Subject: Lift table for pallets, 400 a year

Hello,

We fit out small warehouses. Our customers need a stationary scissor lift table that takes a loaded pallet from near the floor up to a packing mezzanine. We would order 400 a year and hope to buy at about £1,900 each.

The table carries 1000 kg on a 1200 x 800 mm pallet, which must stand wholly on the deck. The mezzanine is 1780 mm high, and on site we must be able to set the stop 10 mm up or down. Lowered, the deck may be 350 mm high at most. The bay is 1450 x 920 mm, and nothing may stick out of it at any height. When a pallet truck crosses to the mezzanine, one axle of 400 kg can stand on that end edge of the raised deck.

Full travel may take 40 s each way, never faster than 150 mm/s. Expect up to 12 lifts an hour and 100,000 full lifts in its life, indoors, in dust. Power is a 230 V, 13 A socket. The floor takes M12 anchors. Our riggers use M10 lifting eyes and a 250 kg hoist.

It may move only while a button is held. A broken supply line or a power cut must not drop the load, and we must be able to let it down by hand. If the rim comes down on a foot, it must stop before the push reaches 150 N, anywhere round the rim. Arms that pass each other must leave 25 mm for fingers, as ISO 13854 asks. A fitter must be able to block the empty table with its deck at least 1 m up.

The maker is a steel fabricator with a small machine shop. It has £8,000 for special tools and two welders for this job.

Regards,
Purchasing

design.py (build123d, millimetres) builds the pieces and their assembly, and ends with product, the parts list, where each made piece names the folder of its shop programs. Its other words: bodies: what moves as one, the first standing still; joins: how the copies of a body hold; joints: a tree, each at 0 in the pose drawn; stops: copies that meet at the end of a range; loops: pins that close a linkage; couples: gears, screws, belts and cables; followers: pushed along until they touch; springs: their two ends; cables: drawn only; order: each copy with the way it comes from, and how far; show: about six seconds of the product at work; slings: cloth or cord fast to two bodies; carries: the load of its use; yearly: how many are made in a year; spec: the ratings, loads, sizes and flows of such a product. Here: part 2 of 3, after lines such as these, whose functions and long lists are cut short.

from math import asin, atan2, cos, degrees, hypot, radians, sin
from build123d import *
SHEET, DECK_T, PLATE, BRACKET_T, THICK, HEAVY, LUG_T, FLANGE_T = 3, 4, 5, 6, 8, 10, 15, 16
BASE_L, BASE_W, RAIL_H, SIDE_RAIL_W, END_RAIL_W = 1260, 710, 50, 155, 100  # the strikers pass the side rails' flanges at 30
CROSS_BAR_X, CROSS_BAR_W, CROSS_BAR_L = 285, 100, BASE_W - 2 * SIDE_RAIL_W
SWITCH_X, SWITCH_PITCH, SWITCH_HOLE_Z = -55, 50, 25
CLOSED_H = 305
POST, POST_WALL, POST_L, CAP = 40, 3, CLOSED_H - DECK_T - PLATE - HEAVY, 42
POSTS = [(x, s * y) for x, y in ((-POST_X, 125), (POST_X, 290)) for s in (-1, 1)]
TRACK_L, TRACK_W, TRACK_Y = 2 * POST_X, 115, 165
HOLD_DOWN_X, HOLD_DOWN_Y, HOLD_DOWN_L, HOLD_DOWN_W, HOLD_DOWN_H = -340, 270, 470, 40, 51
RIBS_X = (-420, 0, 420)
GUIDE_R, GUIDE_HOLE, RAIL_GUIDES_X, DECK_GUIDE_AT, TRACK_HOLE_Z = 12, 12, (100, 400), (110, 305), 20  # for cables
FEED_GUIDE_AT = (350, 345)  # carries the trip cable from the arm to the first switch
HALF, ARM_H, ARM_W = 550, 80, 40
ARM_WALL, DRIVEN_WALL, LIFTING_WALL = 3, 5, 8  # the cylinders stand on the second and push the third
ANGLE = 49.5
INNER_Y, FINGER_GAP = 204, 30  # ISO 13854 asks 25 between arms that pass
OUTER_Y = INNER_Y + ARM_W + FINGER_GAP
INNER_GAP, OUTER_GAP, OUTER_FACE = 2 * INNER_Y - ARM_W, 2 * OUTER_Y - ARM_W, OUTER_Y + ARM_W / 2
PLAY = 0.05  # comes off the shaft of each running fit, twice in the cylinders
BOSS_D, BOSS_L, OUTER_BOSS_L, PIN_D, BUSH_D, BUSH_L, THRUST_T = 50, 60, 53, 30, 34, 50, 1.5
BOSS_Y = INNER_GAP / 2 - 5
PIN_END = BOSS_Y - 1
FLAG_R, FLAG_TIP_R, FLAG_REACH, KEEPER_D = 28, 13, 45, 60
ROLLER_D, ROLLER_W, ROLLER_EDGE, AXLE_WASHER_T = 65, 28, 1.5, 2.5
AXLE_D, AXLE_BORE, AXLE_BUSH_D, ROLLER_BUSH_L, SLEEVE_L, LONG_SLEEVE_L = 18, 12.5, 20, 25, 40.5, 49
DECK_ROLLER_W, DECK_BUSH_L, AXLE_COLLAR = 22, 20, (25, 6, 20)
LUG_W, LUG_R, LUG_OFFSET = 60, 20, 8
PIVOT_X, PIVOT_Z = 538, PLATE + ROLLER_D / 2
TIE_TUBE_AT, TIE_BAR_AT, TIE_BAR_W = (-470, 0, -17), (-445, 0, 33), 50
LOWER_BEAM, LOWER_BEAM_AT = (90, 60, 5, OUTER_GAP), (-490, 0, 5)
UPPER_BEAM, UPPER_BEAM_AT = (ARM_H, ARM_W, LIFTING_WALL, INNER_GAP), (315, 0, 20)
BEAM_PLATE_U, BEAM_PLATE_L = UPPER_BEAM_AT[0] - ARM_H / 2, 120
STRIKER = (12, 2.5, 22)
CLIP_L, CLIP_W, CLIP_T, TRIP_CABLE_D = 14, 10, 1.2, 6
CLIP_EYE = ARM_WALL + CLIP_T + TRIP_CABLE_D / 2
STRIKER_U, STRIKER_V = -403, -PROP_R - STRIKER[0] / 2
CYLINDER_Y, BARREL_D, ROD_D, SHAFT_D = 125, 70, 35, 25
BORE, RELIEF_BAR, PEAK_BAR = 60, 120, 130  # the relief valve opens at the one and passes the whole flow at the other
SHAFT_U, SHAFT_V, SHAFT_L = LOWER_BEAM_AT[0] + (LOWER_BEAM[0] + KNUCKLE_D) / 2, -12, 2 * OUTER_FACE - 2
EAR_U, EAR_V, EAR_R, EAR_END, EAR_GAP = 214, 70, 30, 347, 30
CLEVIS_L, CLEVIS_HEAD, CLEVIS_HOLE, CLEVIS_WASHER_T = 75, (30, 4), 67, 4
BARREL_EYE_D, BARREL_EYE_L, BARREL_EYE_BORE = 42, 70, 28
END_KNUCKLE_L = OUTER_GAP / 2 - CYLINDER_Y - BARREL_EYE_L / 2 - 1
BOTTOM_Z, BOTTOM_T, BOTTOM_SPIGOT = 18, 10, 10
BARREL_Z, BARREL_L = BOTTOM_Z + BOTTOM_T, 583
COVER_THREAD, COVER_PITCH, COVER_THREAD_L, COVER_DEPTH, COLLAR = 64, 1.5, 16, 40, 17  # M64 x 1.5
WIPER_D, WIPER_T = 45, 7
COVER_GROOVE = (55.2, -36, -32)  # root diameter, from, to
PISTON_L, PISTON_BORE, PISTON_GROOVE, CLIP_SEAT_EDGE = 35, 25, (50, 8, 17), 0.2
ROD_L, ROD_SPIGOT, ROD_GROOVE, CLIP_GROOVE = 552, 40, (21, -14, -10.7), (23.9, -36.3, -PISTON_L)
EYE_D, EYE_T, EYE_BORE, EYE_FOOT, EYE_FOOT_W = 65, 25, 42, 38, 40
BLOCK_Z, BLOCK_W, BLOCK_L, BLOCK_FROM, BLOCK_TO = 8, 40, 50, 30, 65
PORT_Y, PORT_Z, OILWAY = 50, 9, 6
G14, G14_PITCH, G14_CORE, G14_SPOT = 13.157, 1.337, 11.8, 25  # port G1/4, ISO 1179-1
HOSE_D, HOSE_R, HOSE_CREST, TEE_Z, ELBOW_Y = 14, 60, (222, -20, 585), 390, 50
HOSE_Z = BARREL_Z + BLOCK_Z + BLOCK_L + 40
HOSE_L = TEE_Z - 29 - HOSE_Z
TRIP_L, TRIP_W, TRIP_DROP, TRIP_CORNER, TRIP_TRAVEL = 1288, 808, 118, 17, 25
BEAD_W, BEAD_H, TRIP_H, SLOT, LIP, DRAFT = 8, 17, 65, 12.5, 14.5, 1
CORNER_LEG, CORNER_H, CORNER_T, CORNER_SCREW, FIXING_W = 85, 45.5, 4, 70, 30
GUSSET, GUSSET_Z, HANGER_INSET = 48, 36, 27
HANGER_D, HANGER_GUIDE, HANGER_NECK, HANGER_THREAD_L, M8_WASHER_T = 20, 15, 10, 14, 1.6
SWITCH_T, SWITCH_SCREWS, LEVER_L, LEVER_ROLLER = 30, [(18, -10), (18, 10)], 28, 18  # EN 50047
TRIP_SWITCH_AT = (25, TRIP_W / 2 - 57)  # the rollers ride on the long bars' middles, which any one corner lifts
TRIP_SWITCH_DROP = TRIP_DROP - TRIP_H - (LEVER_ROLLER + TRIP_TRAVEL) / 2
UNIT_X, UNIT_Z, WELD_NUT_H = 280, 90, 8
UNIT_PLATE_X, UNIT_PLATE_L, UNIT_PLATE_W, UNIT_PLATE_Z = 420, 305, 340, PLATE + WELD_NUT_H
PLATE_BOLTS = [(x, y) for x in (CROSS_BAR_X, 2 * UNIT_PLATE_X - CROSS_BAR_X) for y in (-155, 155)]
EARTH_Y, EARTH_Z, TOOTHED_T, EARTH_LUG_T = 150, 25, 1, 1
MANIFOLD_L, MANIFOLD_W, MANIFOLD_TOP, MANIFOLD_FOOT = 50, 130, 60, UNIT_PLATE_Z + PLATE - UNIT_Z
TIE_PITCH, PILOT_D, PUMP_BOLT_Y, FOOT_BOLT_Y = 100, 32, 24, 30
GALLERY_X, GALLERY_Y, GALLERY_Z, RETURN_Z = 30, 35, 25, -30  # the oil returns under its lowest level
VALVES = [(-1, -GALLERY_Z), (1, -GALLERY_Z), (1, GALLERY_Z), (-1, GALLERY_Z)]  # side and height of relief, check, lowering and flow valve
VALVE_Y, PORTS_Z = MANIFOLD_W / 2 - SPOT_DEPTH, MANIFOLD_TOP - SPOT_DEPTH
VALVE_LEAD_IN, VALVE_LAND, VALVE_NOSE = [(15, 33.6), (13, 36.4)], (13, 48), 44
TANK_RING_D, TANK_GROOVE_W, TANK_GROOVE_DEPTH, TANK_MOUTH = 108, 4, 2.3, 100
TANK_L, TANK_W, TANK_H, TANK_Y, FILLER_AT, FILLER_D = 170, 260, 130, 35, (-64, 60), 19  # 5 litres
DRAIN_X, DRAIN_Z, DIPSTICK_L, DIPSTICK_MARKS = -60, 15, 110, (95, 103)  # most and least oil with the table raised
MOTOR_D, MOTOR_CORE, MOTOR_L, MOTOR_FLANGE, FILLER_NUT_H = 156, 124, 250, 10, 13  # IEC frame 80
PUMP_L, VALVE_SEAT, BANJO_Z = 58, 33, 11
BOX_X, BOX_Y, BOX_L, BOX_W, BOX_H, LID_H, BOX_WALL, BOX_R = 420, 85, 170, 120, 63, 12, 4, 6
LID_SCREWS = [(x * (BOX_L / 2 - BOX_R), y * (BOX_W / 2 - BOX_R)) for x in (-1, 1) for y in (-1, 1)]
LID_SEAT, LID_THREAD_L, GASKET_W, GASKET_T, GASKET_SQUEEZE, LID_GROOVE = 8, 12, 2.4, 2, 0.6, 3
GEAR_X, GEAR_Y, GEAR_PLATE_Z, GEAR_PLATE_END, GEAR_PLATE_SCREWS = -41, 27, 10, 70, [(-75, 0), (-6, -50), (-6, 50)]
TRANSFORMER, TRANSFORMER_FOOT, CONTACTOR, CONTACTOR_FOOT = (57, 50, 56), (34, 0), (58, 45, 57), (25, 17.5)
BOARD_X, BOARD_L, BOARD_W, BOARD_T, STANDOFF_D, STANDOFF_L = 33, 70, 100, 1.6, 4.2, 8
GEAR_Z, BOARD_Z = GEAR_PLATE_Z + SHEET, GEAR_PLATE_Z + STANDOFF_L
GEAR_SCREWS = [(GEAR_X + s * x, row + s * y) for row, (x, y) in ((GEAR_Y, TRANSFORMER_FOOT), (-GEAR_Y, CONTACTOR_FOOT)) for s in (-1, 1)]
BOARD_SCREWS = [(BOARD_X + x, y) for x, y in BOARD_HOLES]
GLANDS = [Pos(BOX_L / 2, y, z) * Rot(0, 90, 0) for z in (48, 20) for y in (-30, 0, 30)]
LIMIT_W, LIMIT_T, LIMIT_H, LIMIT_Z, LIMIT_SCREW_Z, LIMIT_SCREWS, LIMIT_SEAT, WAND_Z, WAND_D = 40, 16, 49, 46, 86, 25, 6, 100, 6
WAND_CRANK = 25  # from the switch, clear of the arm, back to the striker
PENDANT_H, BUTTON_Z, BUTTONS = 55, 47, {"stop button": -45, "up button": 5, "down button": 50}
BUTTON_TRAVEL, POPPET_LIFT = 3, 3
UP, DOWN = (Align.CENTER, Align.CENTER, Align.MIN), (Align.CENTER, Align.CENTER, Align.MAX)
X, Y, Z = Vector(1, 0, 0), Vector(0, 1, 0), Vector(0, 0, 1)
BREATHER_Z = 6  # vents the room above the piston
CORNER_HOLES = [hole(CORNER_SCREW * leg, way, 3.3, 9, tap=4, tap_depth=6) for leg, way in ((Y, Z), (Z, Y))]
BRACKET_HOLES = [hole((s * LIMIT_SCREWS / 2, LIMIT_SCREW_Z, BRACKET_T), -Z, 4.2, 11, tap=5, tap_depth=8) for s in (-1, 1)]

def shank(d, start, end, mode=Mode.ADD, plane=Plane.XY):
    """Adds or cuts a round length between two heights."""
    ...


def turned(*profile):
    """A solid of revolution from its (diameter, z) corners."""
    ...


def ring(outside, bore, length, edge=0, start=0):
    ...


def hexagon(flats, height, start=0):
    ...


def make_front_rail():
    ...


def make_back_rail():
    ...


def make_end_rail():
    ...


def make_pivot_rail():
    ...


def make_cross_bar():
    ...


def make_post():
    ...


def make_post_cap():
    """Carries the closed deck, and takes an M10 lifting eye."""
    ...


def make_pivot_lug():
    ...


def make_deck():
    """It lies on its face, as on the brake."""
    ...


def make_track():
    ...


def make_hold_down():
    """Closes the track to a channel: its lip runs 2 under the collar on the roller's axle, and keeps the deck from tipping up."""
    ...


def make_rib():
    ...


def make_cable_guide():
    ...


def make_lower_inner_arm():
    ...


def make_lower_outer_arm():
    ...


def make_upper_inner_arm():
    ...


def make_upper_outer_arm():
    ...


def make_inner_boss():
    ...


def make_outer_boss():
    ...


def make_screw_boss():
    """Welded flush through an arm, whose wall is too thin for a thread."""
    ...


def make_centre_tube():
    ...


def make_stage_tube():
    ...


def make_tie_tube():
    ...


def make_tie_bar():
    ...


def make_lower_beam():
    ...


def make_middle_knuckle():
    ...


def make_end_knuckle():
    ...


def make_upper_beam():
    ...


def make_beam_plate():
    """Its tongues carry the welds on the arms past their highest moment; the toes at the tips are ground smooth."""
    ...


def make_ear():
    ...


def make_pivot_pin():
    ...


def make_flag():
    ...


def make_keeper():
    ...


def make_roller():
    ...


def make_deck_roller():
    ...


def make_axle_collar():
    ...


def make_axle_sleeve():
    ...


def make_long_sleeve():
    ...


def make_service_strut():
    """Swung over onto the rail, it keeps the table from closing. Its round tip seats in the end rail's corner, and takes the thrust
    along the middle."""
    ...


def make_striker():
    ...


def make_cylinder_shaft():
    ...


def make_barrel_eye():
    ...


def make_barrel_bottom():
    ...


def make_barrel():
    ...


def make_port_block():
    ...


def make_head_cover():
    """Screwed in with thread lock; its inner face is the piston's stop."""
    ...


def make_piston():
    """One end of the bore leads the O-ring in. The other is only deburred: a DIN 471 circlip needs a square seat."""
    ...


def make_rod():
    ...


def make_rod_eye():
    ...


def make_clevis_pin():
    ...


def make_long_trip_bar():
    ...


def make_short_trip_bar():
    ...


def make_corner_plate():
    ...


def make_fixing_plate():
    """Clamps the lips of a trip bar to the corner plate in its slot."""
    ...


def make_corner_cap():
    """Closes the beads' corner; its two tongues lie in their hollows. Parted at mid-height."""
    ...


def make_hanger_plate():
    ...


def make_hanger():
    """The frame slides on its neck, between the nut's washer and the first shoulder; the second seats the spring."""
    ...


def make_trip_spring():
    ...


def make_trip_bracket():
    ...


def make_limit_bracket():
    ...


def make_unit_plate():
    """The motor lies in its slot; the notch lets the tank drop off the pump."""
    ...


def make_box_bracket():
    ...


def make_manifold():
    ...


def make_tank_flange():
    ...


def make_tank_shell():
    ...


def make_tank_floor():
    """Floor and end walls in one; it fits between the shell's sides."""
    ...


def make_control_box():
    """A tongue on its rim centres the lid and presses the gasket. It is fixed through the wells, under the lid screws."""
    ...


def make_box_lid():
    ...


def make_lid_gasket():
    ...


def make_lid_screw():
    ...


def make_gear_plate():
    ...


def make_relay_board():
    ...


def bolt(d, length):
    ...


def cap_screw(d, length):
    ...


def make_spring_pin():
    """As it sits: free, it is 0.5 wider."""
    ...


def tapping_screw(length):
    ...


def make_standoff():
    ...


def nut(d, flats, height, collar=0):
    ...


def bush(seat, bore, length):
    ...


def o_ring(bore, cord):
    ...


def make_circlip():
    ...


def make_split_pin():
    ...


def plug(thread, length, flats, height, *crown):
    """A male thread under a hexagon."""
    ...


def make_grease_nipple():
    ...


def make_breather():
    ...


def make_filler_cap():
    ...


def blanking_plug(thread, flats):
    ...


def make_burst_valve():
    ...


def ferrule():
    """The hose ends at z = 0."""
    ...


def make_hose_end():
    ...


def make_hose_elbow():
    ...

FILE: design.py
def make_branch_hose():
    with BuildPart() as part:
        inward = ELBOW_Y - CYLINDER_Y + PORT_Y
        with BuildLine(Plane.YZ):
            FilletPolyline((0, 0), (0, 45), (inward, HOSE_L - 45), (inward, HOSE_L), radius=150)
        with BuildSketch():
            Circle(HOSE_D / 2)
            Circle(OILWAY / 2, mode=Mode.SUBTRACT)
        sweep()
    return part.part

def make_main_hose():
    """It arches over the centre tube; in the closed table it lies in one loop over the tank."""
    with BuildPart() as part:
        with BuildLine() as path:
            FilletPolyline(point(RAM, 0, 0, TEE_Z + 42), point(RAM, 0, 0, TEE_Z + 2 * HOSE_R), HOSE_CREST,
                           point(BANJO, 0, -52 - HOSE_R, BANJO_Z), point(BANJO, 0, -22, BANJO_Z), radius=HOSE_R)
        with BuildSketch(Plane(RAM).offset(TEE_Z + 42)):
            Circle(HOSE_D / 2)
            Circle(OILWAY / 2, mode=Mode.SUBTRACT)
        sweep(path=path.wire())
    return part.part


def make_tee():
    with BuildPart() as part:
        Box(15, 18, 18)
        shank(G14, -22, 22, plane=Plane.XZ)
        shank(G14, 0, 26)
        shank(OILWAY, -22, 22, Mode.SUBTRACT, Plane.XZ)
        shank(OILWAY - 0.5, 0, 26, Mode.SUBTRACT)
    return part.part


def make_banjo():
    with BuildPart() as part:
        shank(G14, -11, 0)
        shank(22, 0, 17)
        add(hexagon(19, 4, start=17))
        shank(10, 0, 12, plane=Plane((0, 0, BANJO_Z), z_dir=-Y))
        add(Pos(0, -22, BANJO_Z) * Rot(90, 0, 0) * ferrule())
        shank(OILWAY + 1, -11, 15, Mode.SUBTRACT)
        shank(OILWAY, 0, 12, Mode.SUBTRACT, Plane((0, 0, BANJO_Z), z_dir=-Y))
    return part.part


def cartridge(*crown, drilled=True):
    """A screw-in valve, with one port at its nose and one at its side. Its O-rings, under the head and on the nose."""
    with BuildPart() as part:
        add(plug(20, 12, 24, 10, *crown))
        shank(VALVE_LAND[0] - PLAY, -VALVE_NOSE, -12)
        if drilled:
            shank(5, -VALVE_NOSE, -VALVE_SEAT, Mode.SUBTRACT)
            shank(8, -VALVE_SEAT, -16, Mode.SUBTRACT)
            shank(4, -7, 7, Mode.SUBTRACT, Plane((0, 0, -30.5), z_dir=Y))
    return part.part


def make_relief_valve():
    return cartridge((20, 10), (20, 26), (16, 30), drilled=False)


def make_check_valve():
    return cartridge((20, 10), (18, 11))


def make_lowering_valve():
    """The screw on its end opens it by hand when the power is off."""
    return cartridge((38, 10), (38, 52), (18, 52), (18, 60), (12, 60), (12, 70))


def make_flow_valve():
    return cartridge((10, 10), (10, 24), (15, 24), (15, 31), (11, 34))


def make_poppet():
    return turned((0, 0), (8 - PLAY, 0), (8 - PLAY, 14), (0, 14))


def make_pump():
    with BuildPart() as part:
        with BuildSketch(Plane.YZ):
            with Locations((0, -10)):
                RectangleRounded(62, 60, 12)
            with GridLocations(2 * PUMP_BOLT_Y, 0, 2, 1):
                Circle(4.3, mode=Mode.SUBTRACT)
        extrude(amount=-PUMP_L)
        shank(PILOT_D - PLAY, 0, 6, plane=Plane.YZ)
        Box(22, 5, 10, align=(Align.MIN, Align.CENTER, Align.CENTER))  # drive tang
        shank(18, -80, -27, plane=Plane((0, 0, -54), z_dir=X))  # suction strainer
        with Locations((-35, 0)):
            shank(14, -54, -40)
            shank(10, -64, 5 - GALLERY_Z, Mode.SUBTRACT)
        shank(OILWAY, -35, 0, Mode.SUBTRACT, Plane((0, 0, -GALLERY_Z), z_dir=X))
    return part.part


def make_motor():  # fins and covers
    with BuildPart() as part:
        with BuildSketch(Plane.YZ):
            RectangleRounded(MANIFOLD_W, 2 * MANIFOLD_TOP, 8)
            with GridLocations(TIE_PITCH, TIE_PITCH, 2, 2):
                Circle(4.5, mode=Mode.SUBTRACT)
        extrude(amount=MOTOR_FLANGE)
        shank(MOTOR_CORE, MOTOR_FLANGE, MOTOR_L - 55, plane=Plane.YZ)
        with BuildSketch(Plane.YZ.offset(25)):
            with PolarLocations(0, 4), PolarLocations(MOTOR_D / 2, 5, -24, 60):
                Rectangle(18, 3, align=(Align.MAX, Align.CENTER))
        extrude(amount=MOTOR_L - 85)
        cowl = turned((0, -55), (MOTOR_D, -55), (MOTOR_D, -12), (MOTOR_D - 20, 0), (0, 0))
        add(Plane.YZ.offset(MOTOR_L) * cowl)
        shank(PILOT_D - PLAY, -6, 0, plane=Plane.YZ)
        shank(17, -40, -6, plane=Plane.YZ)
        with Locations((-40, 0, 0)):  # slot for the pump's tang
            Box(26, 5.1, 20, mode=Mode.SUBTRACT)
        with BuildSketch(Plane.XY.offset(-15)), Locations((95, 108)):  # terminal and capacitor box
            RectangleRounded(120, 112, 6)
        extrude(amount=55)
        with BuildSketch(Plane.XY.offset(40)), Locations((95, 122)):
            RectangleRounded(124, 88, 8)
        extrude(amount=20)
    return part.part


# Bought: electrics

def switchgear(size, foot):
    with BuildPart() as part:
        Box(*size, align=UP)
        Box(2 * foot[0] + 8, 36, 2, align=UP)
        with Locations(Vector(foot), -Vector(foot)):
            shank(13, 2, size[2], Mode.SUBTRACT)
            Hole(2.1)
    return part.part


def make_earth_lug():
    with BuildPart() as part:
        add(ring(10, 5.3, EARTH_LUG_T))
        shank(4, 6, 16, plane=Plane((0, 0, 2), z_dir=Y))
        with Locations((0, 6)):
            Box(3, 5, EARTH_LUG_T, align=UP)
    return part.part


def make_gland():
    with BuildPart() as part:
        add(plug(16, 8, 19, 3.5, (15.2, 3.5), (15.2, 5.5), (21.2, 5.5), (21.2, 19), (15.2, 25)))
        Hole(4.5)
    return part.part


def make_grommet():
    return turned((8, -2), (16, -2), (16, 0), (GUIDE_HOLE, 0), (GUIDE_HOLE, DECK_T), (14, DECK_T), (11, DECK_T + 3), (8, DECK_T + 3))


def make_cable_clip():
    """Pushed onto the wall at an arm's mouth, it holds the cable fast and clear of the edge."""
    with BuildPart() as part:
        with Locations((CLIP_T, 0, -CLIP_T)):
            Box(CLIP_L + CLIP_T, CLIP_W, ARM_WALL + 2 * CLIP_T, align=(Align.MAX, Align.CENTER, Align.MIN))
        Box(CLIP_L, CLIP_W, ARM_WALL, align=(Align.MAX, Align.CENTER, Align.MIN), mode=Mode.SUBTRACT)
        eye = Plane((0, 0, CLIP_EYE), z_dir=X)
        shank(TRIP_CABLE_D + 2, -4, CLIP_T, plane=eye)
        shank(TRIP_CABLE_D - 0.2, -4, CLIP_T, Mode.SUBTRACT, eye)
    return part.part

def make_limit_switch():
    with BuildPart() as part:
        Box(LIMIT_W, LIMIT_T, LIMIT_H, align=UP)
        fillet(part.edges().filter_by(Axis.Y), 3)
        shank(16, LIMIT_H, WAND_Z - LIMIT_Z + 1)
        with Locations((0, 0, WAND_Z - LIMIT_Z)):
            Sphere(5.05, mode=Mode.SUBTRACT)
        with Locations(Plane.XZ), Locations((0, LIMIT_SCREW_Z - LIMIT_Z)), GridLocations(LIMIT_SCREWS, 0, 2, 1):
            Hole(2.6)
            shank(10.2, -LIMIT_T / 2, LIMIT_SEAT - LIMIT_T / 2, Mode.SUBTRACT)
    return part.part


def make_wand():
    with BuildPart() as part:
        with BuildLine(Plane.YZ):
            FilletPolyline((0, 0), (0, 14), (WAND_CRANK, 14), (WAND_CRANK, 30), radius=10)
        with BuildSketch():
            Circle(WAND_D / 2)
        sweep()
        Sphere(5)
        shank(WAND_D, 30, 95, plane=Plane((0, WAND_CRANK, 0), z_dir=Z))
        fillet(part.edges().sort_by(Axis.Z)[-1], 2)
    return part.part

def make_trip_switch():
    with BuildPart() as part:
        with BuildSketch(Plane.YZ):
            with Locations((23, 0)):
                Rectangle(70, SWITCH_T)
            with Locations(*SWITCH_SCREWS):
                Circle(2.15, mode=Mode.SUBTRACT)
        extrude(amount=SWITCH_T)
        shank(22, 58, 74, plane=Plane((SWITCH_T / 2, 0, 0), z_dir=Y))  # gland
        shank(7.1, SWITCH_T / 2, SWITCH_T, Mode.SUBTRACT, Plane.YZ)
    return part.part


def make_switch_lever():
    with BuildPart() as part:
        shank(7, SWITCH_T / 2, 36, plane=Plane.YZ)
        with BuildSketch(Plane.YZ.offset(36)), Locations((-LEVER_L / 2, 0)):
            SlotCenterToCenter(LEVER_L, 12)
        extrude(amount=4)
        add(Pos(0, -LEVER_L, 0) * Rot(0, 90, 0) * turned((0, 40), (6, 40), (6, 43), (LEVER_ROLLER, 43), (LEVER_ROLLER, 51), (0, 51)))
    return part.part


def make_pendant():
    with BuildPart() as part:
        Box(170, 65, PENDANT_H, align=UP)
        fillet(part.edges(), 8)
        shank(16, -110, -85, plane=Plane((0, 0, 20), z_dir=X))
        with Locations(*[(x, 0) for x in BUTTONS.values()]):
            shank(24.2, BUTTON_Z - BUTTON_TRAVEL, PENDANT_H, Mode.SUBTRACT)
    return part.part


def make_button():
    return turned((0, 0), (24, 0), (24, 12), (20, 14), (0, 14))


def make_stop_button():
    return turned((0, 0), (24, 0), (24, 18), (40, 18), (40, 25), (24, 30), (0, 30))


def make_mains_plug():
    with BuildPart() as part:
        Box(52, 50, 22, align=UP)
        fillet(part.edges().filter_by(Axis.Z), 10)
        with Locations((-11, 0, 22)), GridLocations(0, 22.2, 1, 2):  # BS 1363
            Box(4, 6.35, 17.7, align=UP)
        with Locations((11.2, 0, 22)):
            Box(8, 4, 22.7, align=UP)
    return part.part


# Places

def cylinder_span(tilt):
    """Run and rise from a cylinder's lower pin to its upper, with the arms at this tilt."""
    c, s = cos(tilt), sin(tilt)
    return (EAR_U - SHAFT_U) * c + (EAR_V + SHAFT_V) * s, (2 * HALF - EAR_U - SHAFT_U) * s + (EAR_V - SHAFT_V) * c


def both(frame, u, y, v=0, turn=Rot()):
    """The near and the far place on a frame, each with its z pointing outward."""
    return [frame * Pos(u, s * y, v) * Rot(-90 * s, 0, 0) * turn for s in (-1, 1)]


def across(frame, u=0, y=0, v=0):
    """A place whose x and y are the frame's u and v."""
    return frame * Pos(u, y, v) * Rot(90, 0, 0)


def point(frame, *at):
    return tuple((frame * Pos(*at)).position)


FLIP = Rot(180, 0, 0)
SPAN, RISE = 2 * HALF * cos(radians(ANGLE)), 2 * HALF * sin(radians(ANGLE))
DECK_DROP = 2 * DECK_T + ROLLER_D / 2
LOWER_OUT, LOWER_IN, UPPER_OUT, UPPER_IN = [Pos(PIVOT_X - SPAN / 2, 0, PIVOT_Z + stage * RISE) * Rot(0, tilt, 0)
                                            for stage in (0.5, 1.5) for tilt in (-ANGLE, ANGLE)]
DECK = Pos(0, 0, PIVOT_Z + 2 * RISE + DECK_DROP)
CLOSED_TILT = asin((CLOSED_H - PIVOT_Z - DECK_DROP) / (4 * HALF))
CYLINDER_L = hypot(*cylinder_span(radians(ANGLE)))
PISTON_TOP = CYLINDER_L - EYE_FOOT - ROD_L
STROKE = [hypot(*cylinder_span(CLOSED_TILT)) - CYLINDER_L, BARREL_Z + BARREL_L - COVER_DEPTH - PISTON_TOP]
RAM = Pos(point(LOWER_OUT, SHAFT_U, 0, SHAFT_V)) * Rot(0, degrees(atan2(*cylinder_span(radians(ANGLE)))), 0)
CYLINDERS = [RAM * Pos(0, s * CYLINDER_Y, 0) for s in (-1, 1)]
BARRELS = [RAM * Rot(0, 0, turn) * Pos(0, -CYLINDER_Y, BARREL_Z) for turn in (0, 180)]
BLOCKS = [place * Pos(0, 0, BLOCK_Z) for place in BARRELS]
COVERS = [place * Pos(0, 0, BARREL_Z + BARREL_L) for place in CYLINDERS]
RODS = [place * Pos(0, 0, PISTON_TOP) for place in CYLINDERS]
EYES = [across(place, v=CYLINDER_L) for place in CYLINDERS]
CLEVISES = both(UPPER_IN, EAR_U, CYLINDER_Y + EAR_GAP / 2 + LUG_T, EAR_V)
PIVOTS = [place for frame, u, flag in ((LOWER_OUT, 0, 0), (LOWER_OUT, HALF, 180), (UPPER_OUT, 0, 180), (UPPER_OUT, -HALF, 0))
          for place in both(frame, u, 0, turn=Rot(0, 0, flag))]
FLAG_BOSSES = [place * Pos(FLAG_REACH, 0, OUTER_FACE) for place in PIVOTS]
SHAFT = across(LOWER_OUT, SHAFT_U, 0, SHAFT_V)
AXLES = [*both(LOWER_OUT, -HALF, OUTER_Y), *both(UPPER_IN, -HALF, INNER_Y, turn=FLIP),  # z points to the bolt's head
         *both(LOWER_IN, HALF, INNER_Y), *both(UPPER_OUT, HALF, OUTER_Y)]
SLEEVES = [place * Pos(0, 0, -SLEEVE_L / 2) for place in AXLES]
SLEEVE_ENDS = [place * Pos(0, 0, SLEEVE_L if n > 1 else LONG_SLEEVE_L) for n, place in enumerate(SLEEVES)]
NUT_SEATS = [place * FLIP * Pos(0, 0, AXLE_COLLAR[2] if n in (2, 3) else 0) for n, place in enumerate(SLEEVES)]
LUGS = [across(Pos(PIVOT_X, s * y, z)) * Rot(0, 0, turn) * Pos(0, 0, -LUG_T / 2)
        for y, z, turn in ((INNER_Y + LUG_OFFSET, PIVOT_Z, 0), (OUTER_Y - LUG_OFFSET, PIVOT_Z + 2 * RISE, 180)) for s in (-1, 1)]
TRACKS = [DECK * Rot(0, 0, turn) * Pos(0, -TRACK_Y, -DECK_T) * FLIP for turn in (0, 180)]
HOLD_DOWNS = [DECK * Pos(HOLD_DOWN_X, 0, -2 * DECK_T - HOLD_DOWN_H) * Rot(0, 0, turn) * Pos(0, -HOLD_DOWN_Y, 0) for turn in (0, 180)]
CLIPS = [frame * Pos(0, y, 0) * Rot(0, turn, 0) * Pos(HALF + 0.5, 0, side * ARM_H / 2) * Rot(90 + 90 * side, 0, 0)
         for frame, y, side in ((LOWER_IN, INNER_Y, 1), (UPPER_OUT, OUTER_Y, -1)) for turn in (0, 180)]  # at the far arms' feet and tips
STRIKERS = both(LOWER_OUT, STRIKER_U, OUTER_FACE, STRIKER_V)
TRIP = DECK * Pos(0, 0, -TRIP_DROP)
CORNERS = [TRIP * Pos(x * TRIP_L / 2, y * TRIP_W / 2, 0) * Rot(0, 0, 90 * n)
           for n, (x, y) in enumerate(((-1, -1), (1, -1), (1, 1), (-1, 1)))]
CORNER_PLATES = [place * Pos(SLOT - CORNER_T, SLOT - CORNER_T, BEAD_H + CORNER_H / 2) * Rot(0, 90, 0) for place in CORNERS]
FIXINGS = [place * Plane(h["at"], z_dir=h["along"]).offset(CORNER_T + LIP - SLOT).location for place in CORNER_PLATES for h in CORNER_HOLES]
GUSSETS = [place * Pos(SLOT, SLOT, GUSSET_Z) for place in CORNERS]
HANGERS = [place * Pos(HANGER_INSET, HANGER_INSET, 0) for place in GUSSETS]
TRIP_SWITCHES = [DECK * Rot(0, 0, turn) * Pos(*TRIP_SWITCH_AT, -TRIP_SWITCH_DROP) * Rot(0, 0, 90) * FLIP for turn in (180, 0)]
SWITCH_FIXINGS = [place * Plane.YZ.location * Pos(at) for place in TRIP_SWITCHES for at in SWITCH_SCREWS]
LEVER_TILT = degrees(asin(TRIP_TRAVEL / 2 / LEVER_L))
RAIL_GUIDES = [Pos(x, 2 * PLATE + GUIDE_R - BASE_W / 2, PLATE + GUIDE_R) for x in RAIL_GUIDES_X]
DECK_GUIDES = [DECK * Rot(0, 0, turn) * Pos(*at, -DECK_T - GUIDE_R) * FLIP
               for turn, at in ((180, DECK_GUIDE_AT), (0, DECK_GUIDE_AT), (0, FEED_GUIDE_AT))]
TRACK_GROMMETS = [place * Pos(0, DECK_T, TRACK_HOLE_Z) * Rot(0, 0, -90) for place in TRACKS]
UNIT = Pos(UNIT_X, 0, UNIT_Z)
TIES = [UNIT * Plane.YZ.offset(MANIFOLD_L + MOTOR_FLANGE).location * place for place in GridLocations(TIE_PITCH, TIE_PITCH, 2, 2)]
TANK = UNIT * Pos(-FLANGE_T - TANK_L / 2, TANK_Y, MANIFOLD_TOP)
FILLER = TANK * FLIP * Pos(FILLER_AT) * FLIP
DRAIN = across(TANK, DRAIN_X, -TANK_W / 2, DRAIN_Z - TANK_H)
RELIEF, CHECK, LOWERING, FLOW = [UNIT * Pos(GALLERY_X, s * VALVE_Y, z) * Rot(-90 * s, 0, 0) for s, z in VALVES]
EARTH = Plane((BASE_L / 2 - PLATE, EARTH_Y, EARTH_Z), x_dir=-Y, z_dir=-X).location
BANJO = UNIT * Pos(GALLERY_X, GALLERY_Y, PORTS_Z) * Rot(0, 0, -45)  # leads the hose out from under the closed upper beam
BOX = across(Pos(BOX_X, -BOX_Y, UNIT_Z))
BRACKET = across(Pos(SWITCH_X, PLATE + BRACKET_T - BASE_W / 2, 0))
BRACKET_FIXINGS = [BRACKET * Pos(s * SWITCH_PITCH / 2, SWITCH_HOLE_Z, 0) * FLIP for s in (-1, 1)]
LIMIT = Pos(SWITCH_X, PLATE + BRACKET_T + (LIMIT_T - BASE_W) / 2, 0)
TO_STRIKER = Vector(point(LOWER_OUT, STRIKER_U, 0, STRIKER_V)) - Vector(SWITCH_X, 0, WAND_Z)
WAND_LEAN = degrees(atan2(TO_STRIKER.X, TO_STRIKER.Z) + asin((STRIKER[0] + WAND_D) / 2 / TO_STRIKER.length))
PENDANT, MAINS_PLUG = Pos(1690, -450, 0) * Rot(0, 0, -45), Pos(1705, -320, 0)
BUTTON_SEATS = [PENDANT * Pos(x, 0, BUTTON_Z) for x in BUTTONS.values()]

if __name__ == "__main__":
    def put_at(piece, places, z=0, turn=Rot()):
        return [place * Pos(0, 0, z) * turn * piece for place in places]

    def arms(piece, frame, y, turn):
        return [across(frame, y=s * y) * Rot(*turn) * piece for s in (-1, 1)]

    assembly = Compound(children=[
        Pos(0, -BASE_W / 2, 0) * make_front_rail(),  # Front rail-1
        Pos(0, BASE_W / 2, 0) * Rot(0, 0, 180) * make_back_rail(),  # Back rail-1
        Pos(-BASE_L / 2, 0, 0) * Rot(0, 0, -90) * make_end_rail(),  # End rail-1
        Pos(BASE_L / 2, 0, 0) * Rot(0, 0, 90) * make_pivot_rail(),  # Pivot rail-1
        across(Pos(CROSS_BAR_X, 0, PLATE / 2)) * make_cross_bar(),  # Cross bar-1
        *put_at(make_post(), map(Pos, POSTS), PLATE + POST_L / 2),  # Post
        *put_at(make_post_cap(), map(Pos, POSTS), PLATE + POST_L),  # Post cap
        *put_at(nut(10, 17, WELD_NUT_H), map(Pos, PLATE_BOLTS), PLATE),  # Weld nut
        *put_at(make_pivot_lug(), LUGS),  # Pivot lug
        *put_at(bush(AXLE_BUSH_D, AXLE_D, LUG_T), LUGS),  # Lug bush
        DECK * FLIP * make_deck(),  # Deck-1
        *put_at(make_track(), TRACKS),  # Track
        *put_at(make_hold_down(), HOLD_DOWNS),  # Hold down
        *put_at(make_rib(), [across(DECK, x, 0, -DECK_T - POST / 2) for x in RIBS_X]),  # Rib
        *put_at(make_cable_guide(), RAIL_GUIDES + DECK_GUIDES, 0, Plane.YZ.location),  # Cable guide
        *put_at(make_grommet(), RAIL_GUIDES + DECK_GUIDES + TRACK_GROMMETS, 0, Plane.YZ.location),  # Grommet

        *arms(make_lower_inner_arm(), LOWER_IN, INNER_Y, (0, 0, 0)),  # Lower inner arm
        *arms(make_lower_outer_arm(), LOWER_OUT, OUTER_Y, (0, 180, 0)),  # Lower outer arm
        *arms(make_upper_inner_arm(), UPPER_IN, INNER_Y, (0, 0, 180)),  # Upper inner arm
        *arms(make_upper_outer_arm(), UPPER_OUT, OUTER_Y, (180, 0, 0)),  # Upper outer arm
        across(LOWER_IN) * make_centre_tube(),  # Centre tube-1
        across(LOWER_IN, -HALF) * make_stage_tube(),  # Stage tube-1
        across(LOWER_IN, *TIE_TUBE_AT) * make_tie_tube(),  # Tie tube-1
        across(UPPER_OUT, *TIE_BAR_AT) * make_tie_bar(),  # Tie bar-1
        across(LOWER_OUT, *LOWER_BEAM_AT) * make_lower_beam(),  # Lower beam-1
        SHAFT * make_middle_knuckle(),  # Middle knuckle-1
        *put_at(make_end_knuckle(), both(LOWER_OUT, SHAFT_U, (OUTER_GAP - END_KNUCKLE_L) / 2, SHAFT_V)),  # End knuckle
        across(UPPER_IN, *UPPER_BEAM_AT) * make_upper_beam(),  # Upper beam-1
        UPPER_IN * Pos(BEAM_PLATE_U, 0, ARM_H / 2) * make_beam_plate(),  # Beam plate-1
        *put_at(make_ear(), [across(UPPER_IN, y=s * CYLINDER_Y + t * (EAR_GAP + LUG_T) / 2)
                             for s in (-1, 1) for t in (-1, 1)], -LUG_T / 2),  # Ear
        *put_at(make_inner_boss(), PIVOTS, BOSS_Y),  # Inner boss
        *put_at(bush(BUSH_D, PIN_D, BUSH_L), PIVOTS, BOSS_Y + BOSS_L - BUSH_L),  # Pivot bush
        *put_at(ring(42, PIN_D + 0.2, THRUST_T), PIVOTS, BOSS_Y + BOSS_L),  # Thrust washer
        *put_at(make_outer_boss(), PIVOTS, OUTER_FACE - OUTER_BOSS_L),  # Outer boss
        *put_at(make_screw_boss(), FLAG_BOSSES + STRIKERS),  # Screw boss
        *put_at(make_pivot_pin(), PIVOTS, PIN_END, FLIP),  # Pivot pin
        *put_at(make_flag(), PIVOTS, OUTER_FACE),  # Flag
        *put_at(cap_screw(6, 12), FLAG_BOSSES, PLATE),  # Flag screw
        *put_at(make_keeper(), PIVOTS[2:6], PIN_END, FLIP),  # Keeper
        *put_at(bolt(10, 20), PIVOTS[2:6], PIN_END - PLATE, FLIP),  # Keeper bolt
        *put_at(make_roller(), AXLES[:2], -ROLLER_W / 2),  # Roller
        *put_at(bush(AXLE_BUSH_D, AXLE_D, ROLLER_BUSH_L), AXLES[:2], -ROLLER_BUSH_L / 2),  # Roller bush
        *put_at(make_deck_roller(), AXLES[2:4], -DECK_ROLLER_W / 2),  # Deck roller
        *put_at(bush(AXLE_BUSH_D, AXLE_D, DECK_BUSH_L), AXLES[2:4], -DECK_BUSH_L / 2),  # Deck roller bush
        *put_at(make_long_sleeve(), SLEEVES[:2]),  # Long sleeve
        *put_at(make_axle_sleeve(), SLEEVES[2:]),  # Axle sleeve
        *put_at(make_axle_collar(), SLEEVES[2:4], -AXLE_COLLAR[2] / 2),  # Axle collar
        *put_at(ring(24, 13, AXLE_WASHER_T), SLEEVE_ENDS + NUT_SEATS),  # Axle washer
        *put_at(bolt(12, 70), SLEEVE_ENDS[:2], AXLE_WASHER_T),  # Long bolt
        *put_at(bolt(12, 80), SLEEVE_ENDS[2:4], AXLE_WASHER_T),  # Collar bolt
        *put_at(bolt(12, 60), SLEEVE_ENDS[4:], AXLE_WASHER_T),  # Axle bolt
        *put_at(nut(12, 18, 10.8, 3.6), NUT_SEATS, AXLE_WASHER_T),  # Axle nut
        *put_at(make_service_strut(), [across(LOWER_OUT, -HALF, s * (OUTER_FACE + THICK / 2 + 0.4))
                                       for s in (-1, 1)], -THICK / 2),  # Service strut
        *put_at(make_striker(), STRIKERS, STRIKER[2] / 2),  # Striker
        *put_at(bolt(6, 30), STRIKERS, STRIKER[2]),  # Striker screw
        *put_at(make_cable_clip(), CLIPS),  # Cable clip

        SHAFT * make_cylinder_shaft(),  # Cylinder shaft-1
        across(SHAFT) * make_spring_pin(),  # Spring pin-1
        *put_at(make_barrel_eye(), map(across, CYLINDERS)),  # Barrel eye
        *put_at(bush(BARREL_EYE_BORE, SHAFT_D, 30), [side for place in CYLINDERS for side in both(place, 0, 4)]),  # Eye bush
        *put_at(make_barrel_bottom(), CYLINDERS, BOTTOM_Z),  # Barrel bottom
        *put_at(make_barrel(), BARRELS),  # Barrel

        *put_at(make_port_block(), BLOCKS),  # Port block
        *put_at(make_head_cover(), COVERS),  # Head cover
        *put_at(o_ring(55, 3), COVERS, sum(COVER_GROOVE[1:]) / 2),  # Cover O-ring
        *put_at(ring(WIPER_D + 0.2, ROD_D - 1, WIPER_T), COVERS, COLLAR - WIPER_T),  # Wiper
        *put_at(make_breather(), COVERS, BREATHER_Z, Rot(0, -90, 0) * Pos(0, 0, BARREL_D / 2)),  # Breather
        *put_at(make_rod(), RODS),  # Rod

        *put_at(make_piston(), RODS, -PISTON_L),  # Piston
        *put_at(ring(BORE + 1.6, PISTON_GROOVE[0], 8, start=-4), RODS, sum(PISTON_GROOVE[1:]) / 2 - PISTON_L),  # Piston seal
        *put_at(o_ring(21, 2.5), RODS, sum(ROD_GROOVE[1:]) / 2),  # Rod O-ring
        *put_at(make_circlip(), RODS, -PISTON_L, FLIP),  # Circlip
        *put_at(make_rod_eye(), EYES, -EYE_T / 2),  # Rod eye
        *put_at(ring(EYE_BORE, SHAFT_D, EAR_GAP - 1), EYES, (1 - EAR_GAP) / 2),  # Eye bearing
        *put_at(make_grease_nipple(), [place * Rot(0, -90, 0) * Pos(0, 0, BARREL_EYE_D / 2) for place in CYLINDERS]
                + [place * Rot(0, -90, 0) * Pos(0, 0, EYE_D / 2) for place in EYES]),  # Grease nipple
        *put_at(make_clevis_pin(), CLEVISES),  # Clevis pin
        *put_at(ring(38, SHAFT_D + 0.2, CLEVIS_WASHER_T), CLEVISES, -EAR_GAP - 2 * LUG_T, FLIP),  # Clevis washer
        *put_at(make_split_pin(), CLEVISES, -CLEVIS_HOLE, Rot(0, -90, 0) * Pos(0, 0, SHAFT_D / 2)),  # Split pin
        *put_at(make_burst_valve(), BLOCKS, BLOCK_L, Pos(0, PORT_Y, 0)),  # Burst valve
        *put_at(make_hose_end(), [place * Pos(0, PORT_Y, BLOCK_L + 14) for place in BLOCKS]
                + [RAM * Pos(0, 0, TEE_Z + 16)]),  # Hose end
        *put_at(make_branch_hose(), [RAM * Rot(0, 0, turn) * Pos(0, CYLINDER_Y - PORT_Y, 0)
                                     for turn in (180, 0)], HOSE_Z),  # Branch hose
        *put_at(make_hose_elbow(), [RAM * Rot(0, 0, turn) for turn in (180, 0)], TEE_Z),  # Hose elbow
        RAM * Pos(0, 0, TEE_Z) * make_tee(),  # Tee-1
        make_main_hose(),  # Main hose-1

        *put_at(make_long_trip_bar(), [TRIP * Rot(0, 0, turn) * Pos(0, -TRIP_W / 2, 0) for turn in (0, 180)]),  # Long trip bar
        *put_at(make_short_trip_bar(), [TRIP * Rot(0, 0, turn) * Pos(0, -TRIP_L / 2, 0) for turn in (-90, 90)]),  # Short trip bar
        *put_at(make_corner_cap(), CORNERS, BEAD_H / 2),  # Corner cap
        *put_at(make_corner_plate(), CORNER_PLATES),  # Corner plate
        *put_at(make_fixing_plate(), FIXINGS),  # Fixing plate
        *put_at(cap_screw(4, 10), FIXINGS, CORNER_T),  # Corner screw
        *put_at(make_hanger_plate(), GUSSETS),  # Hanger plate
        *put_at(make_hanger(), HANGERS),  # Hanger
        *put_at(make_trip_spring(), HANGERS, SHEET),  # Trip spring
        *put_at(ring(16, 8.4, M8_WASHER_T), HANGERS, -M8_WASHER_T),  # Hanger washer
        *put_at(nut(8, 13, 6.8, 2.4), HANGERS, -M8_WASHER_T, FLIP),  # Hanger nut
        *put_at(make_trip_bracket(), TRIP_SWITCHES, 0, Plane.YZ.location * FLIP),  # Trip bracket
        *put_at(make_trip_switch(), TRIP_SWITCHES),  # Trip switch
        *put_at(make_switch_lever(), TRIP_SWITCHES, 0, Rot(-LEVER_TILT, 0, 0)),  # Switch lever
        *put_at(cap_screw(4, 40), SWITCH_FIXINGS, -SHEET, FLIP),  # Switch screw
        *put_at(nut(4, 7, 3.2, 1.8), SWITCH_FIXINGS, SWITCH_T),  # Switch nut
        BRACKET * make_limit_bracket(),  # Limit bracket-1
        *put_at(ring(10, 5.3, 1), BRACKET_FIXINGS),  # Bracket washer
        *put_at(bolt(5, 12), BRACKET_FIXINGS, 1),  # Bracket screw
        LIMIT * Pos(0, 0, LIMIT_Z) * make_limit_switch(),  # Limit switch-1
        LIMIT * Pos(0, 0, WAND_Z) * Rot(0, WAND_LEAN, 0) * make_wand(),  # Wand-1
        *put_at(cap_screw(5, 16), [BRACKET * Pos(h["at"]) for h in BRACKET_HOLES], LIMIT_SEAT - LIMIT_T - BRACKET_T, FLIP),  # Limit screw

        Pos(0, 0, UNIT_PLATE_Z) * make_unit_plate(),  # Unit plate-1
        BOX * Pos(0, 0, -PLATE) * make_box_bracket(),  # Box bracket-1
        *put_at(bolt(10, 16), map(Pos, PLATE_BOLTS), UNIT_PLATE_Z + PLATE),  # Plate bolt
        *put_at(ring(10, 5.3, TOOTHED_T), [EARTH, EARTH * Pos(0, 0, TOOTHED_T + EARTH_LUG_T)]),  # Toothed washer
        EARTH * Pos(0, 0, TOOTHED_T) * make_earth_lug(),  # Earth lug-1
        EARTH * Pos(0, 0, 2 * TOOTHED_T + EARTH_LUG_T) * bolt(5, 8),  # Earth screw-1
        UNIT * make_manifold(),  # Manifold-1
        *put_at(bolt(10, 20), [UNIT * Pos(GALLERY_X, s * FOOT_BOLT_Y, 0) for s in (-1, 1)], MANIFOLD_FOOT - PLATE, FLIP),  # Foot bolt
        UNIT * make_pump(),  # Pump-1
        UNIT * Pos(MANIFOLD_L, 0, 0) * make_motor(),  # Motor-1
        *put_at(cap_screw(8, 70), [UNIT * Pos(-PUMP_L, s * PUMP_BOLT_Y, 0) * Rot(0, -90, 0) for s in (-1, 1)]),  # Pump screw
        *put_at(ring(16, 8.4, M8_WASHER_T), TIES),  # Tie washer
        *put_at(cap_screw(8, 70), TIES, M8_WASHER_T),  # Tie screw
        RELIEF * make_relief_valve(),  # Relief valve-1
        CHECK * make_check_valve(),  # Check valve-1
        CHECK * Pos(0, 0, -VALVE_SEAT) * make_poppet(),  # Check poppet-1
        LOWERING * make_lowering_valve(),  # Lowering valve-1
        LOWERING * Pos(0, 0, -VALVE_SEAT) * make_poppet(),  # Lowering poppet-1
        FLOW * make_flow_valve(),  # Flow valve-1
        BANJO * make_banjo(),  # Banjo-1
        UNIT * Pos(GALLERY_X, -GALLERY_Y, PORTS_Z) * blanking_plug(G14, 19),  # Port plug-1
        UNIT * Pos(TANK_GROOVE_DEPTH / 2, 0, 0) * Rot(0, 90, 0) * o_ring(TANK_RING_D - 3, 3),  # Tank O-ring-1
        UNIT * Plane.YZ.offset(-FLANGE_T).location * make_tank_flange(),  # Tank flange-1
        TANK * FLIP * make_tank_shell(),  # Tank shell-1
        TANK * Pos(0, 0, -TANK_H) * Rot(0, 0, -90) * make_tank_floor(),  # Tank floor-1
        FILLER * nut(16, 24, FILLER_NUT_H),  # Filler nut-1
        FILLER * Pos(0, 0, FILLER_NUT_H) * make_filler_cap(),  # Filler cap-1
        DRAIN * nut(16, 24, FILLER_NUT_H),  # Drain nut-1
        DRAIN * Pos(0, 0, FILLER_NUT_H) * blanking_plug(16, 22),  # Drain plug-1

        BOX * make_control_box(),  # Control box-1
        BOX * Pos(0, 0, BOX_H) * make_box_lid(),  # Box lid-1
        BOX * Pos(0, 0, BOX_H + LID_GROOVE - GASKET_T) * make_lid_gasket(),  # Lid gasket-1
        *put_at(make_lid_screw(), [BOX * Pos(at) for at in LID_SCREWS], BOX_H + LID_SEAT),  # Lid screw
        *put_at(cap_screw(4, 10), [BOX * Pos(at) for at in LID_SCREWS], BOX_WALL),  # Box screw
        BOX * Pos(0, 0, GEAR_PLATE_Z) * make_gear_plate(),  # Gear plate-1
        *put_at(tapping_screw(9.5), [BOX * Pos(at) for at in GEAR_PLATE_SCREWS], GEAR_Z),  # Pillar screw
        BOX * Pos(GEAR_X, GEAR_Y, GEAR_Z) * switchgear(TRANSFORMER, TRANSFORMER_FOOT),  # Transformer-1
        BOX * Pos(GEAR_X, -GEAR_Y, GEAR_Z) * switchgear(CONTACTOR, CONTACTOR_FOOT),  # Contactor-1
        *put_at(cap_screw(4, 6), [BOX * Pos(at) for at in GEAR_SCREWS], GEAR_Z + 2),  # Gear screw
        *put_at(make_standoff(), [BOX * Pos(at) for at in BOARD_SCREWS], GEAR_PLATE_Z),  # Standoff
        BOX * Pos(BOARD_X, 0, BOARD_Z) * make_relay_board(),  # Relay board-1
        *put_at(cap_screw(3, 6), [BOX * Pos(at) for at in BOARD_SCREWS], BOARD_Z + BOARD_T),  # Board screw
        *put_at(make_gland(), [BOX * place for place in GLANDS]),  # Gland
        *put_at(nut(16, 22, 5), [BOX * place for place in GLANDS], -BOX_WALL, FLIP),  # Gland nut
        PENDANT * make_pendant(),  # Pendant-1
        BUTTON_SEATS[0] * make_stop_button(),  # Stop button-1
        *put_at(make_button(), BUTTON_SEATS[1:]),  # Button
        MAINS_PLUG * make_mains_plug(),  # Mains plug-1
    ])


# The product

YELLOW, BLACK, ZINC, GREY = "#f5c400 paint", "#202022 paint", "zinc steel", "#b4b4b4 plastic"
S235, S355, C45 = "mild steel S235", "structural steel S355", "steel C45"
JOINS = []


def made(material, finish, names):
    return {name: {"folder": name.lower().replace(" ", "_"), "material": material, "finish": finish} for name in names.split(", ")}


def bought(what, finish=ZINC, material="steel", threads=(), **more):
    return {"bought": what, "finish": finish, "material": material, "threads": list(threads), **more}


def thread(male, d, pitch, start, end):
    return {"male": male, "d": d, "pitch": pitch, "from": tuple(start), "to": tuple(end)}


def pipe_thread(male, start, end):
    return thread(male, G14, G14_PITCH, start, end)


def copies(text):
    """'Post 1 2, Deck' gives Post-1, Post-2 and Deck-1; a name with @ is a group."""
    names = []
    for entry in text.split(", "):
        piece = entry.rstrip(" 0123456789")
        names += [entry] if entry[0] == "@" else [f"{piece}-{n}" for n in entry[len(piece):].split() or "1"]
    return names


def put(text, way=None, travel=100, **joins):
    """A step of assembly; weld=, press= or crimp= name the copies that it is joined to."""
    JOINS.extend([a, b, kind] for kind, others in joins.items() for a in copies(text) for b in copies(others))
    if isinstance(way, list):
        return {"put": copies(text), "path": [tuple(move) for move in way]}
    return {"put": copies(text)} | ({} if way is None else {"from": tuple(way), "travel": travel})


def group(name, *steps):
    return {"group": name, "steps": list(steps)}


def members(*steps):
    return [copy for step in steps for copy in (members(*step["steps"]) if "steps" in step else step["put"]) if copy[0] != "@"]


def heading(frame, way):
    return Vector(point(frame, *way)) - frame.position


def outward(n):
    """Odd copies are on the near side."""
    return -Y if n % 2 else Y


def bosses(kind, arm_name, *numbers):
    return [put(f"{kind} boss {n}", outward(n), weld=f"{arm_name} {2 - n % 2}") for n in numbers]


def bushes(kind, seat, *numbers):
    return [put(f"{kind} bush {n}", outward(n), 60, press=f"{seat} {n}") for n in numbers]


def rollers(frame, kind):
    return [step for n in (1, 2) for step in (group(f"{kind} {n}", put(f"{kind} {n}"), *bushes(kind, kind, n)),
                                              put(f"@{kind} {n}", heading(frame, -X)))]


def axles(*numbers, aside=Z):
    steps = []
    for n in numbers:
        out, sleeve = heading(AXLES[n - 1], Z), f"Long sleeve {n}" if n < 3 else f"Axle sleeve {n - 2}"
        screw = f"Long bolt {n}" if n < 3 else f"Collar bolt {n - 2}" if n < 5 else f"Axle bolt {n - 4}"
        head, tail = [85 * out if n < 5 else 75 * out, 150 * aside], [-40 * out if n < 5 else -20 * out, 150 * aside]
        steps += [put(sleeve, head), *[put(f"Service strut {n}", head)] * (n < 3), put(f"Axle washer {n}", head), put(screw, head),
                  *[put(f"Axle collar {n - 2}", tail)] * (2 < n < 5), put(f"Axle washer {n + 8}", tail), put(f"Axle nut {n}", tail)]
    return steps


def clips(arm_name, *numbers):
    return [put(f"Cable clip {n}", heading(CLIPS[n - 1], X), 30, clamp=f"{arm_name} 2") for n in numbers]


def pins(*numbers):
    steps = []
    for n in numbers:
        out = outward(n)
        steps += [put(f"Thrust washer {n}", Z - X),
                  group(f"pin {n}", put(f"Pivot pin {n}"), put(f"Flag {n}", out, weld=f"Pivot pin {n}")),
                  put(f"@pin {n}", out, 120), put(f"Flag screw {n}", out)]
        steps += [put(f"Keeper {n - 2}", -out, 30), put(f"Keeper bolt {n - 2}", -out, 30)] * (2 < n < 7)
    return steps


RAM_AXIS = heading(RAM, Z)


def cylinder(n):
    return [
        group(f"cover {n}", put(f"Head cover {n}"), put(f"Wiper {n}", RAM_AXIS, press=f"Head cover {n}"),
              put(f"Cover O-ring {n}", -RAM_AXIS), put(f"Breather {n}", heading(RAM, -X))),
        group(f"piston {n}", put(f"Piston {n}"), put(f"Piston seal {n}", -RAM_AXIS)),
        group(f"rod {n}", put(f"Rod {n}"), put(f"Rod eye {n}", RAM_AXIS, weld=f"Rod {n}"),
              put(f"Eye bearing {n}", Y, press=f"Rod eye {n}"), put(f"Grease nipple {n + 2}", heading(RAM, -X)),
              put(f"@cover {n}", -RAM_AXIS, 150), put(f"Rod O-ring {n}", -RAM_AXIS), put(f"@piston {n}", -RAM_AXIS),
              put(f"Circlip {n}", -RAM_AXIS)),
        group(f"cylinder {n}", put(f"Barrel {n}"), put(f"Port block {n}", -outward(n), weld=f"Barrel {n}"),
              put(f"Barrel bottom {n}", -RAM_AXIS, weld=f"Barrel {n}"), put(f"Barrel eye {n}", -RAM_AXIS, weld=f"Barrel bottom {n}"),
              *[put(f"Eye bush {m}", outward(m), press=f"Barrel eye {n}") for m in (2 * n - 1, 2 * n)],
              put(f"Grease nipple {n}", heading(RAM, -X)), put(f"@rod {n}", RAM_AXIS, 150), put(f"Burst valve {n}", RAM_AXIS)),
        group(f"line {n}", put(f"Branch hose {n}"), put(f"Hose end {n}", -RAM_AXIS, crimp=f"Branch hose {n}"),
              put(f"Hose elbow {n}", RAM_AXIS, crimp=f"Branch hose {n}")),
        put(f"@cylinder {n}", [heading(LOWER_OUT, 75 * Z), 1300 * RAM_AXIS]), put(f"Clevis pin {n}", outward(n), 200),
        put(f"Clevis washer {n}", -outward(n), 30), put(f"Split pin {n}", heading(UPPER_IN, -X), 50)]

def trip_end(n, near, far):
    return group(f"trip end {n}", put(f"Short trip bar {n}"), put(f"@corner {near}", -Y), put(f"@corner {far}", Y),
                 put(f"Corner cap {near}", -Y), put(f"Corner cap {far}", Y))


# Welds are MIG, made in jigs, and ground flush on the rails' flats and the arms' outer faces; their beads are left off
# Each weldment has its pin holes finished in line and is then coated, before bushes or seals go in; the order runs straight on
BASE_FRAME = [
    put("Front rail"), put("End rail, Pivot rail, Cross bar", Y, weld="Front rail, Back rail"), put("Back rail", Y, 200),
    put("Post 1 2", Z, weld="End rail"), put("Post 3", Z, weld="Pivot rail, Front rail"), put("Post 4", Z, weld="Pivot rail, Back rail"),
    *[put(f"Post cap {n}", Z, weld=f"Post {n}") for n in (1, 2, 3, 4)], put("Cable guide 1 2", Z, weld="Front rail"),
    put("Weld nut 1 2", Z, weld="Cross bar"), put("Weld nut 3 4", Z, weld="Pivot rail"),
    put("Pivot lug 1", Z, weld="Front rail, Pivot rail"), put("Pivot lug 2", Z, weld="Back rail, Pivot rail"),
    *bushes("Lug", "Pivot lug", 1, 2), put("Grommet 1 2", -X, 30)]

LOWER_INNER_FRAME = group(
    "lower inner frame",
    *[group(f"inner arm {n}", put(f"Lower inner arm {n}"), *bosses("Inner", "Lower inner arm", n, n + 6)) for n in (1, 2)],
    put("@inner arm 1"), put("Centre tube, Tie tube", Y, weld="Lower inner arm 1 2"), put("Stage tube", Y, weld="Inner boss 7 8"),
    put("@inner arm 2", Y), *bushes("Pivot", "Inner boss", 1, 2, 7, 8), *clips("Lower inner arm", 1, 2))
LOWER_OUTER_FRAME = group(
    "lower outer frame", put("Lower beam"), put("Middle knuckle, End knuckle 1 2", heading(LOWER_OUT, X), weld="Lower beam"),
    *[put(f"Lower outer arm {n}", outward(n), weld=f"Lower beam, End knuckle {n}") for n in (1, 2)],
    *bosses("Outer", "Lower outer arm", 1, 2, 3, 4), *bosses("Screw", "Lower outer arm", 1, 2, 3, 4, 9, 10))
UPPER_INNER_FRAME = group(
    "upper inner frame", put("Upper beam"), *[put(f"Upper inner arm {n}", outward(n), weld="Upper beam") for n in (1, 2)],
    put("Beam plate", Z, weld="Upper beam, Upper inner arm 1 2"), put("Ear 1 2 3 4", Z, weld="Upper beam, Beam plate"),
    *bosses("Inner", "Upper inner arm", 3, 4, 5, 6), *bushes("Pivot", "Inner boss", 3, 4, 5, 6))
UPPER_OUTER_FRAME = group(
    "upper outer frame", put("Tie bar"), *[put(f"Upper outer arm {n}", outward(n), weld="Tie bar") for n in (1, 2)],
    *bosses("Outer", "Upper outer arm", 5, 6, 7, 8), *bosses("Screw", "Upper outer arm", 5, 6, 7, 8), *clips("Upper outer arm", 3, 4))
DECK_FRAME = group(
    "deck frame", put("Deck"), put("Track 1 2, Hanger 1 2 3 4, Trip bracket 1 2, Cable guide 3 4 5", -Z, weld="Deck"),
    put("Rib 1 2 3", -Z, weld="Deck, Track 1 2"), *[put(f"Pivot lug {n + 2}, Hold down {n}", -Z, weld=f"Track {n}") for n in (1, 2)],
    *bushes("Lug", "Pivot lug", 3, 4),
    *[put(f"Grommet {n}", heading(place, -X), 30) for n, place in enumerate(DECK_GUIDES + TRACK_GROMMETS, 3)])
TRIP_FRAME = group(
    "trip frame",
    *[group(f"corner {n}", put(f"Corner plate {n}"), put(f"Hanger plate {n}", -Z, weld=f"Corner plate {n}")) for n in (1, 2, 3, 4)],
    trip_end(1, 1, 4), trip_end(2, 2, 3), put("@trip end 1"), put("Long trip bar 1 2", X), put("@trip end 2", X),
    *[put(f"{piece} {n}", heading(place, Z), 20) for n, place in enumerate(FIXINGS, 1) for piece in ("Fixing plate", "Corner screw")])
PLATFORM = group(
    "platform", put("@deck frame"), put("Trip switch 1, Switch lever 1", -Z), put("Trip switch 2, Switch lever 2", -Z),
    put("Switch screw 1 2", Y, 50), put("Switch screw 3 4", -Y, 50), put("Switch nut 1 2", -Y, 15), put("Switch nut 3 4", Y, 15),
    put("Trip spring 1 2 3 4", -Z, 120), put("@trip frame", -Z), put("Hanger washer 1 2 3 4", -Z), put("Hanger nut 1 2 3 4", -Z))
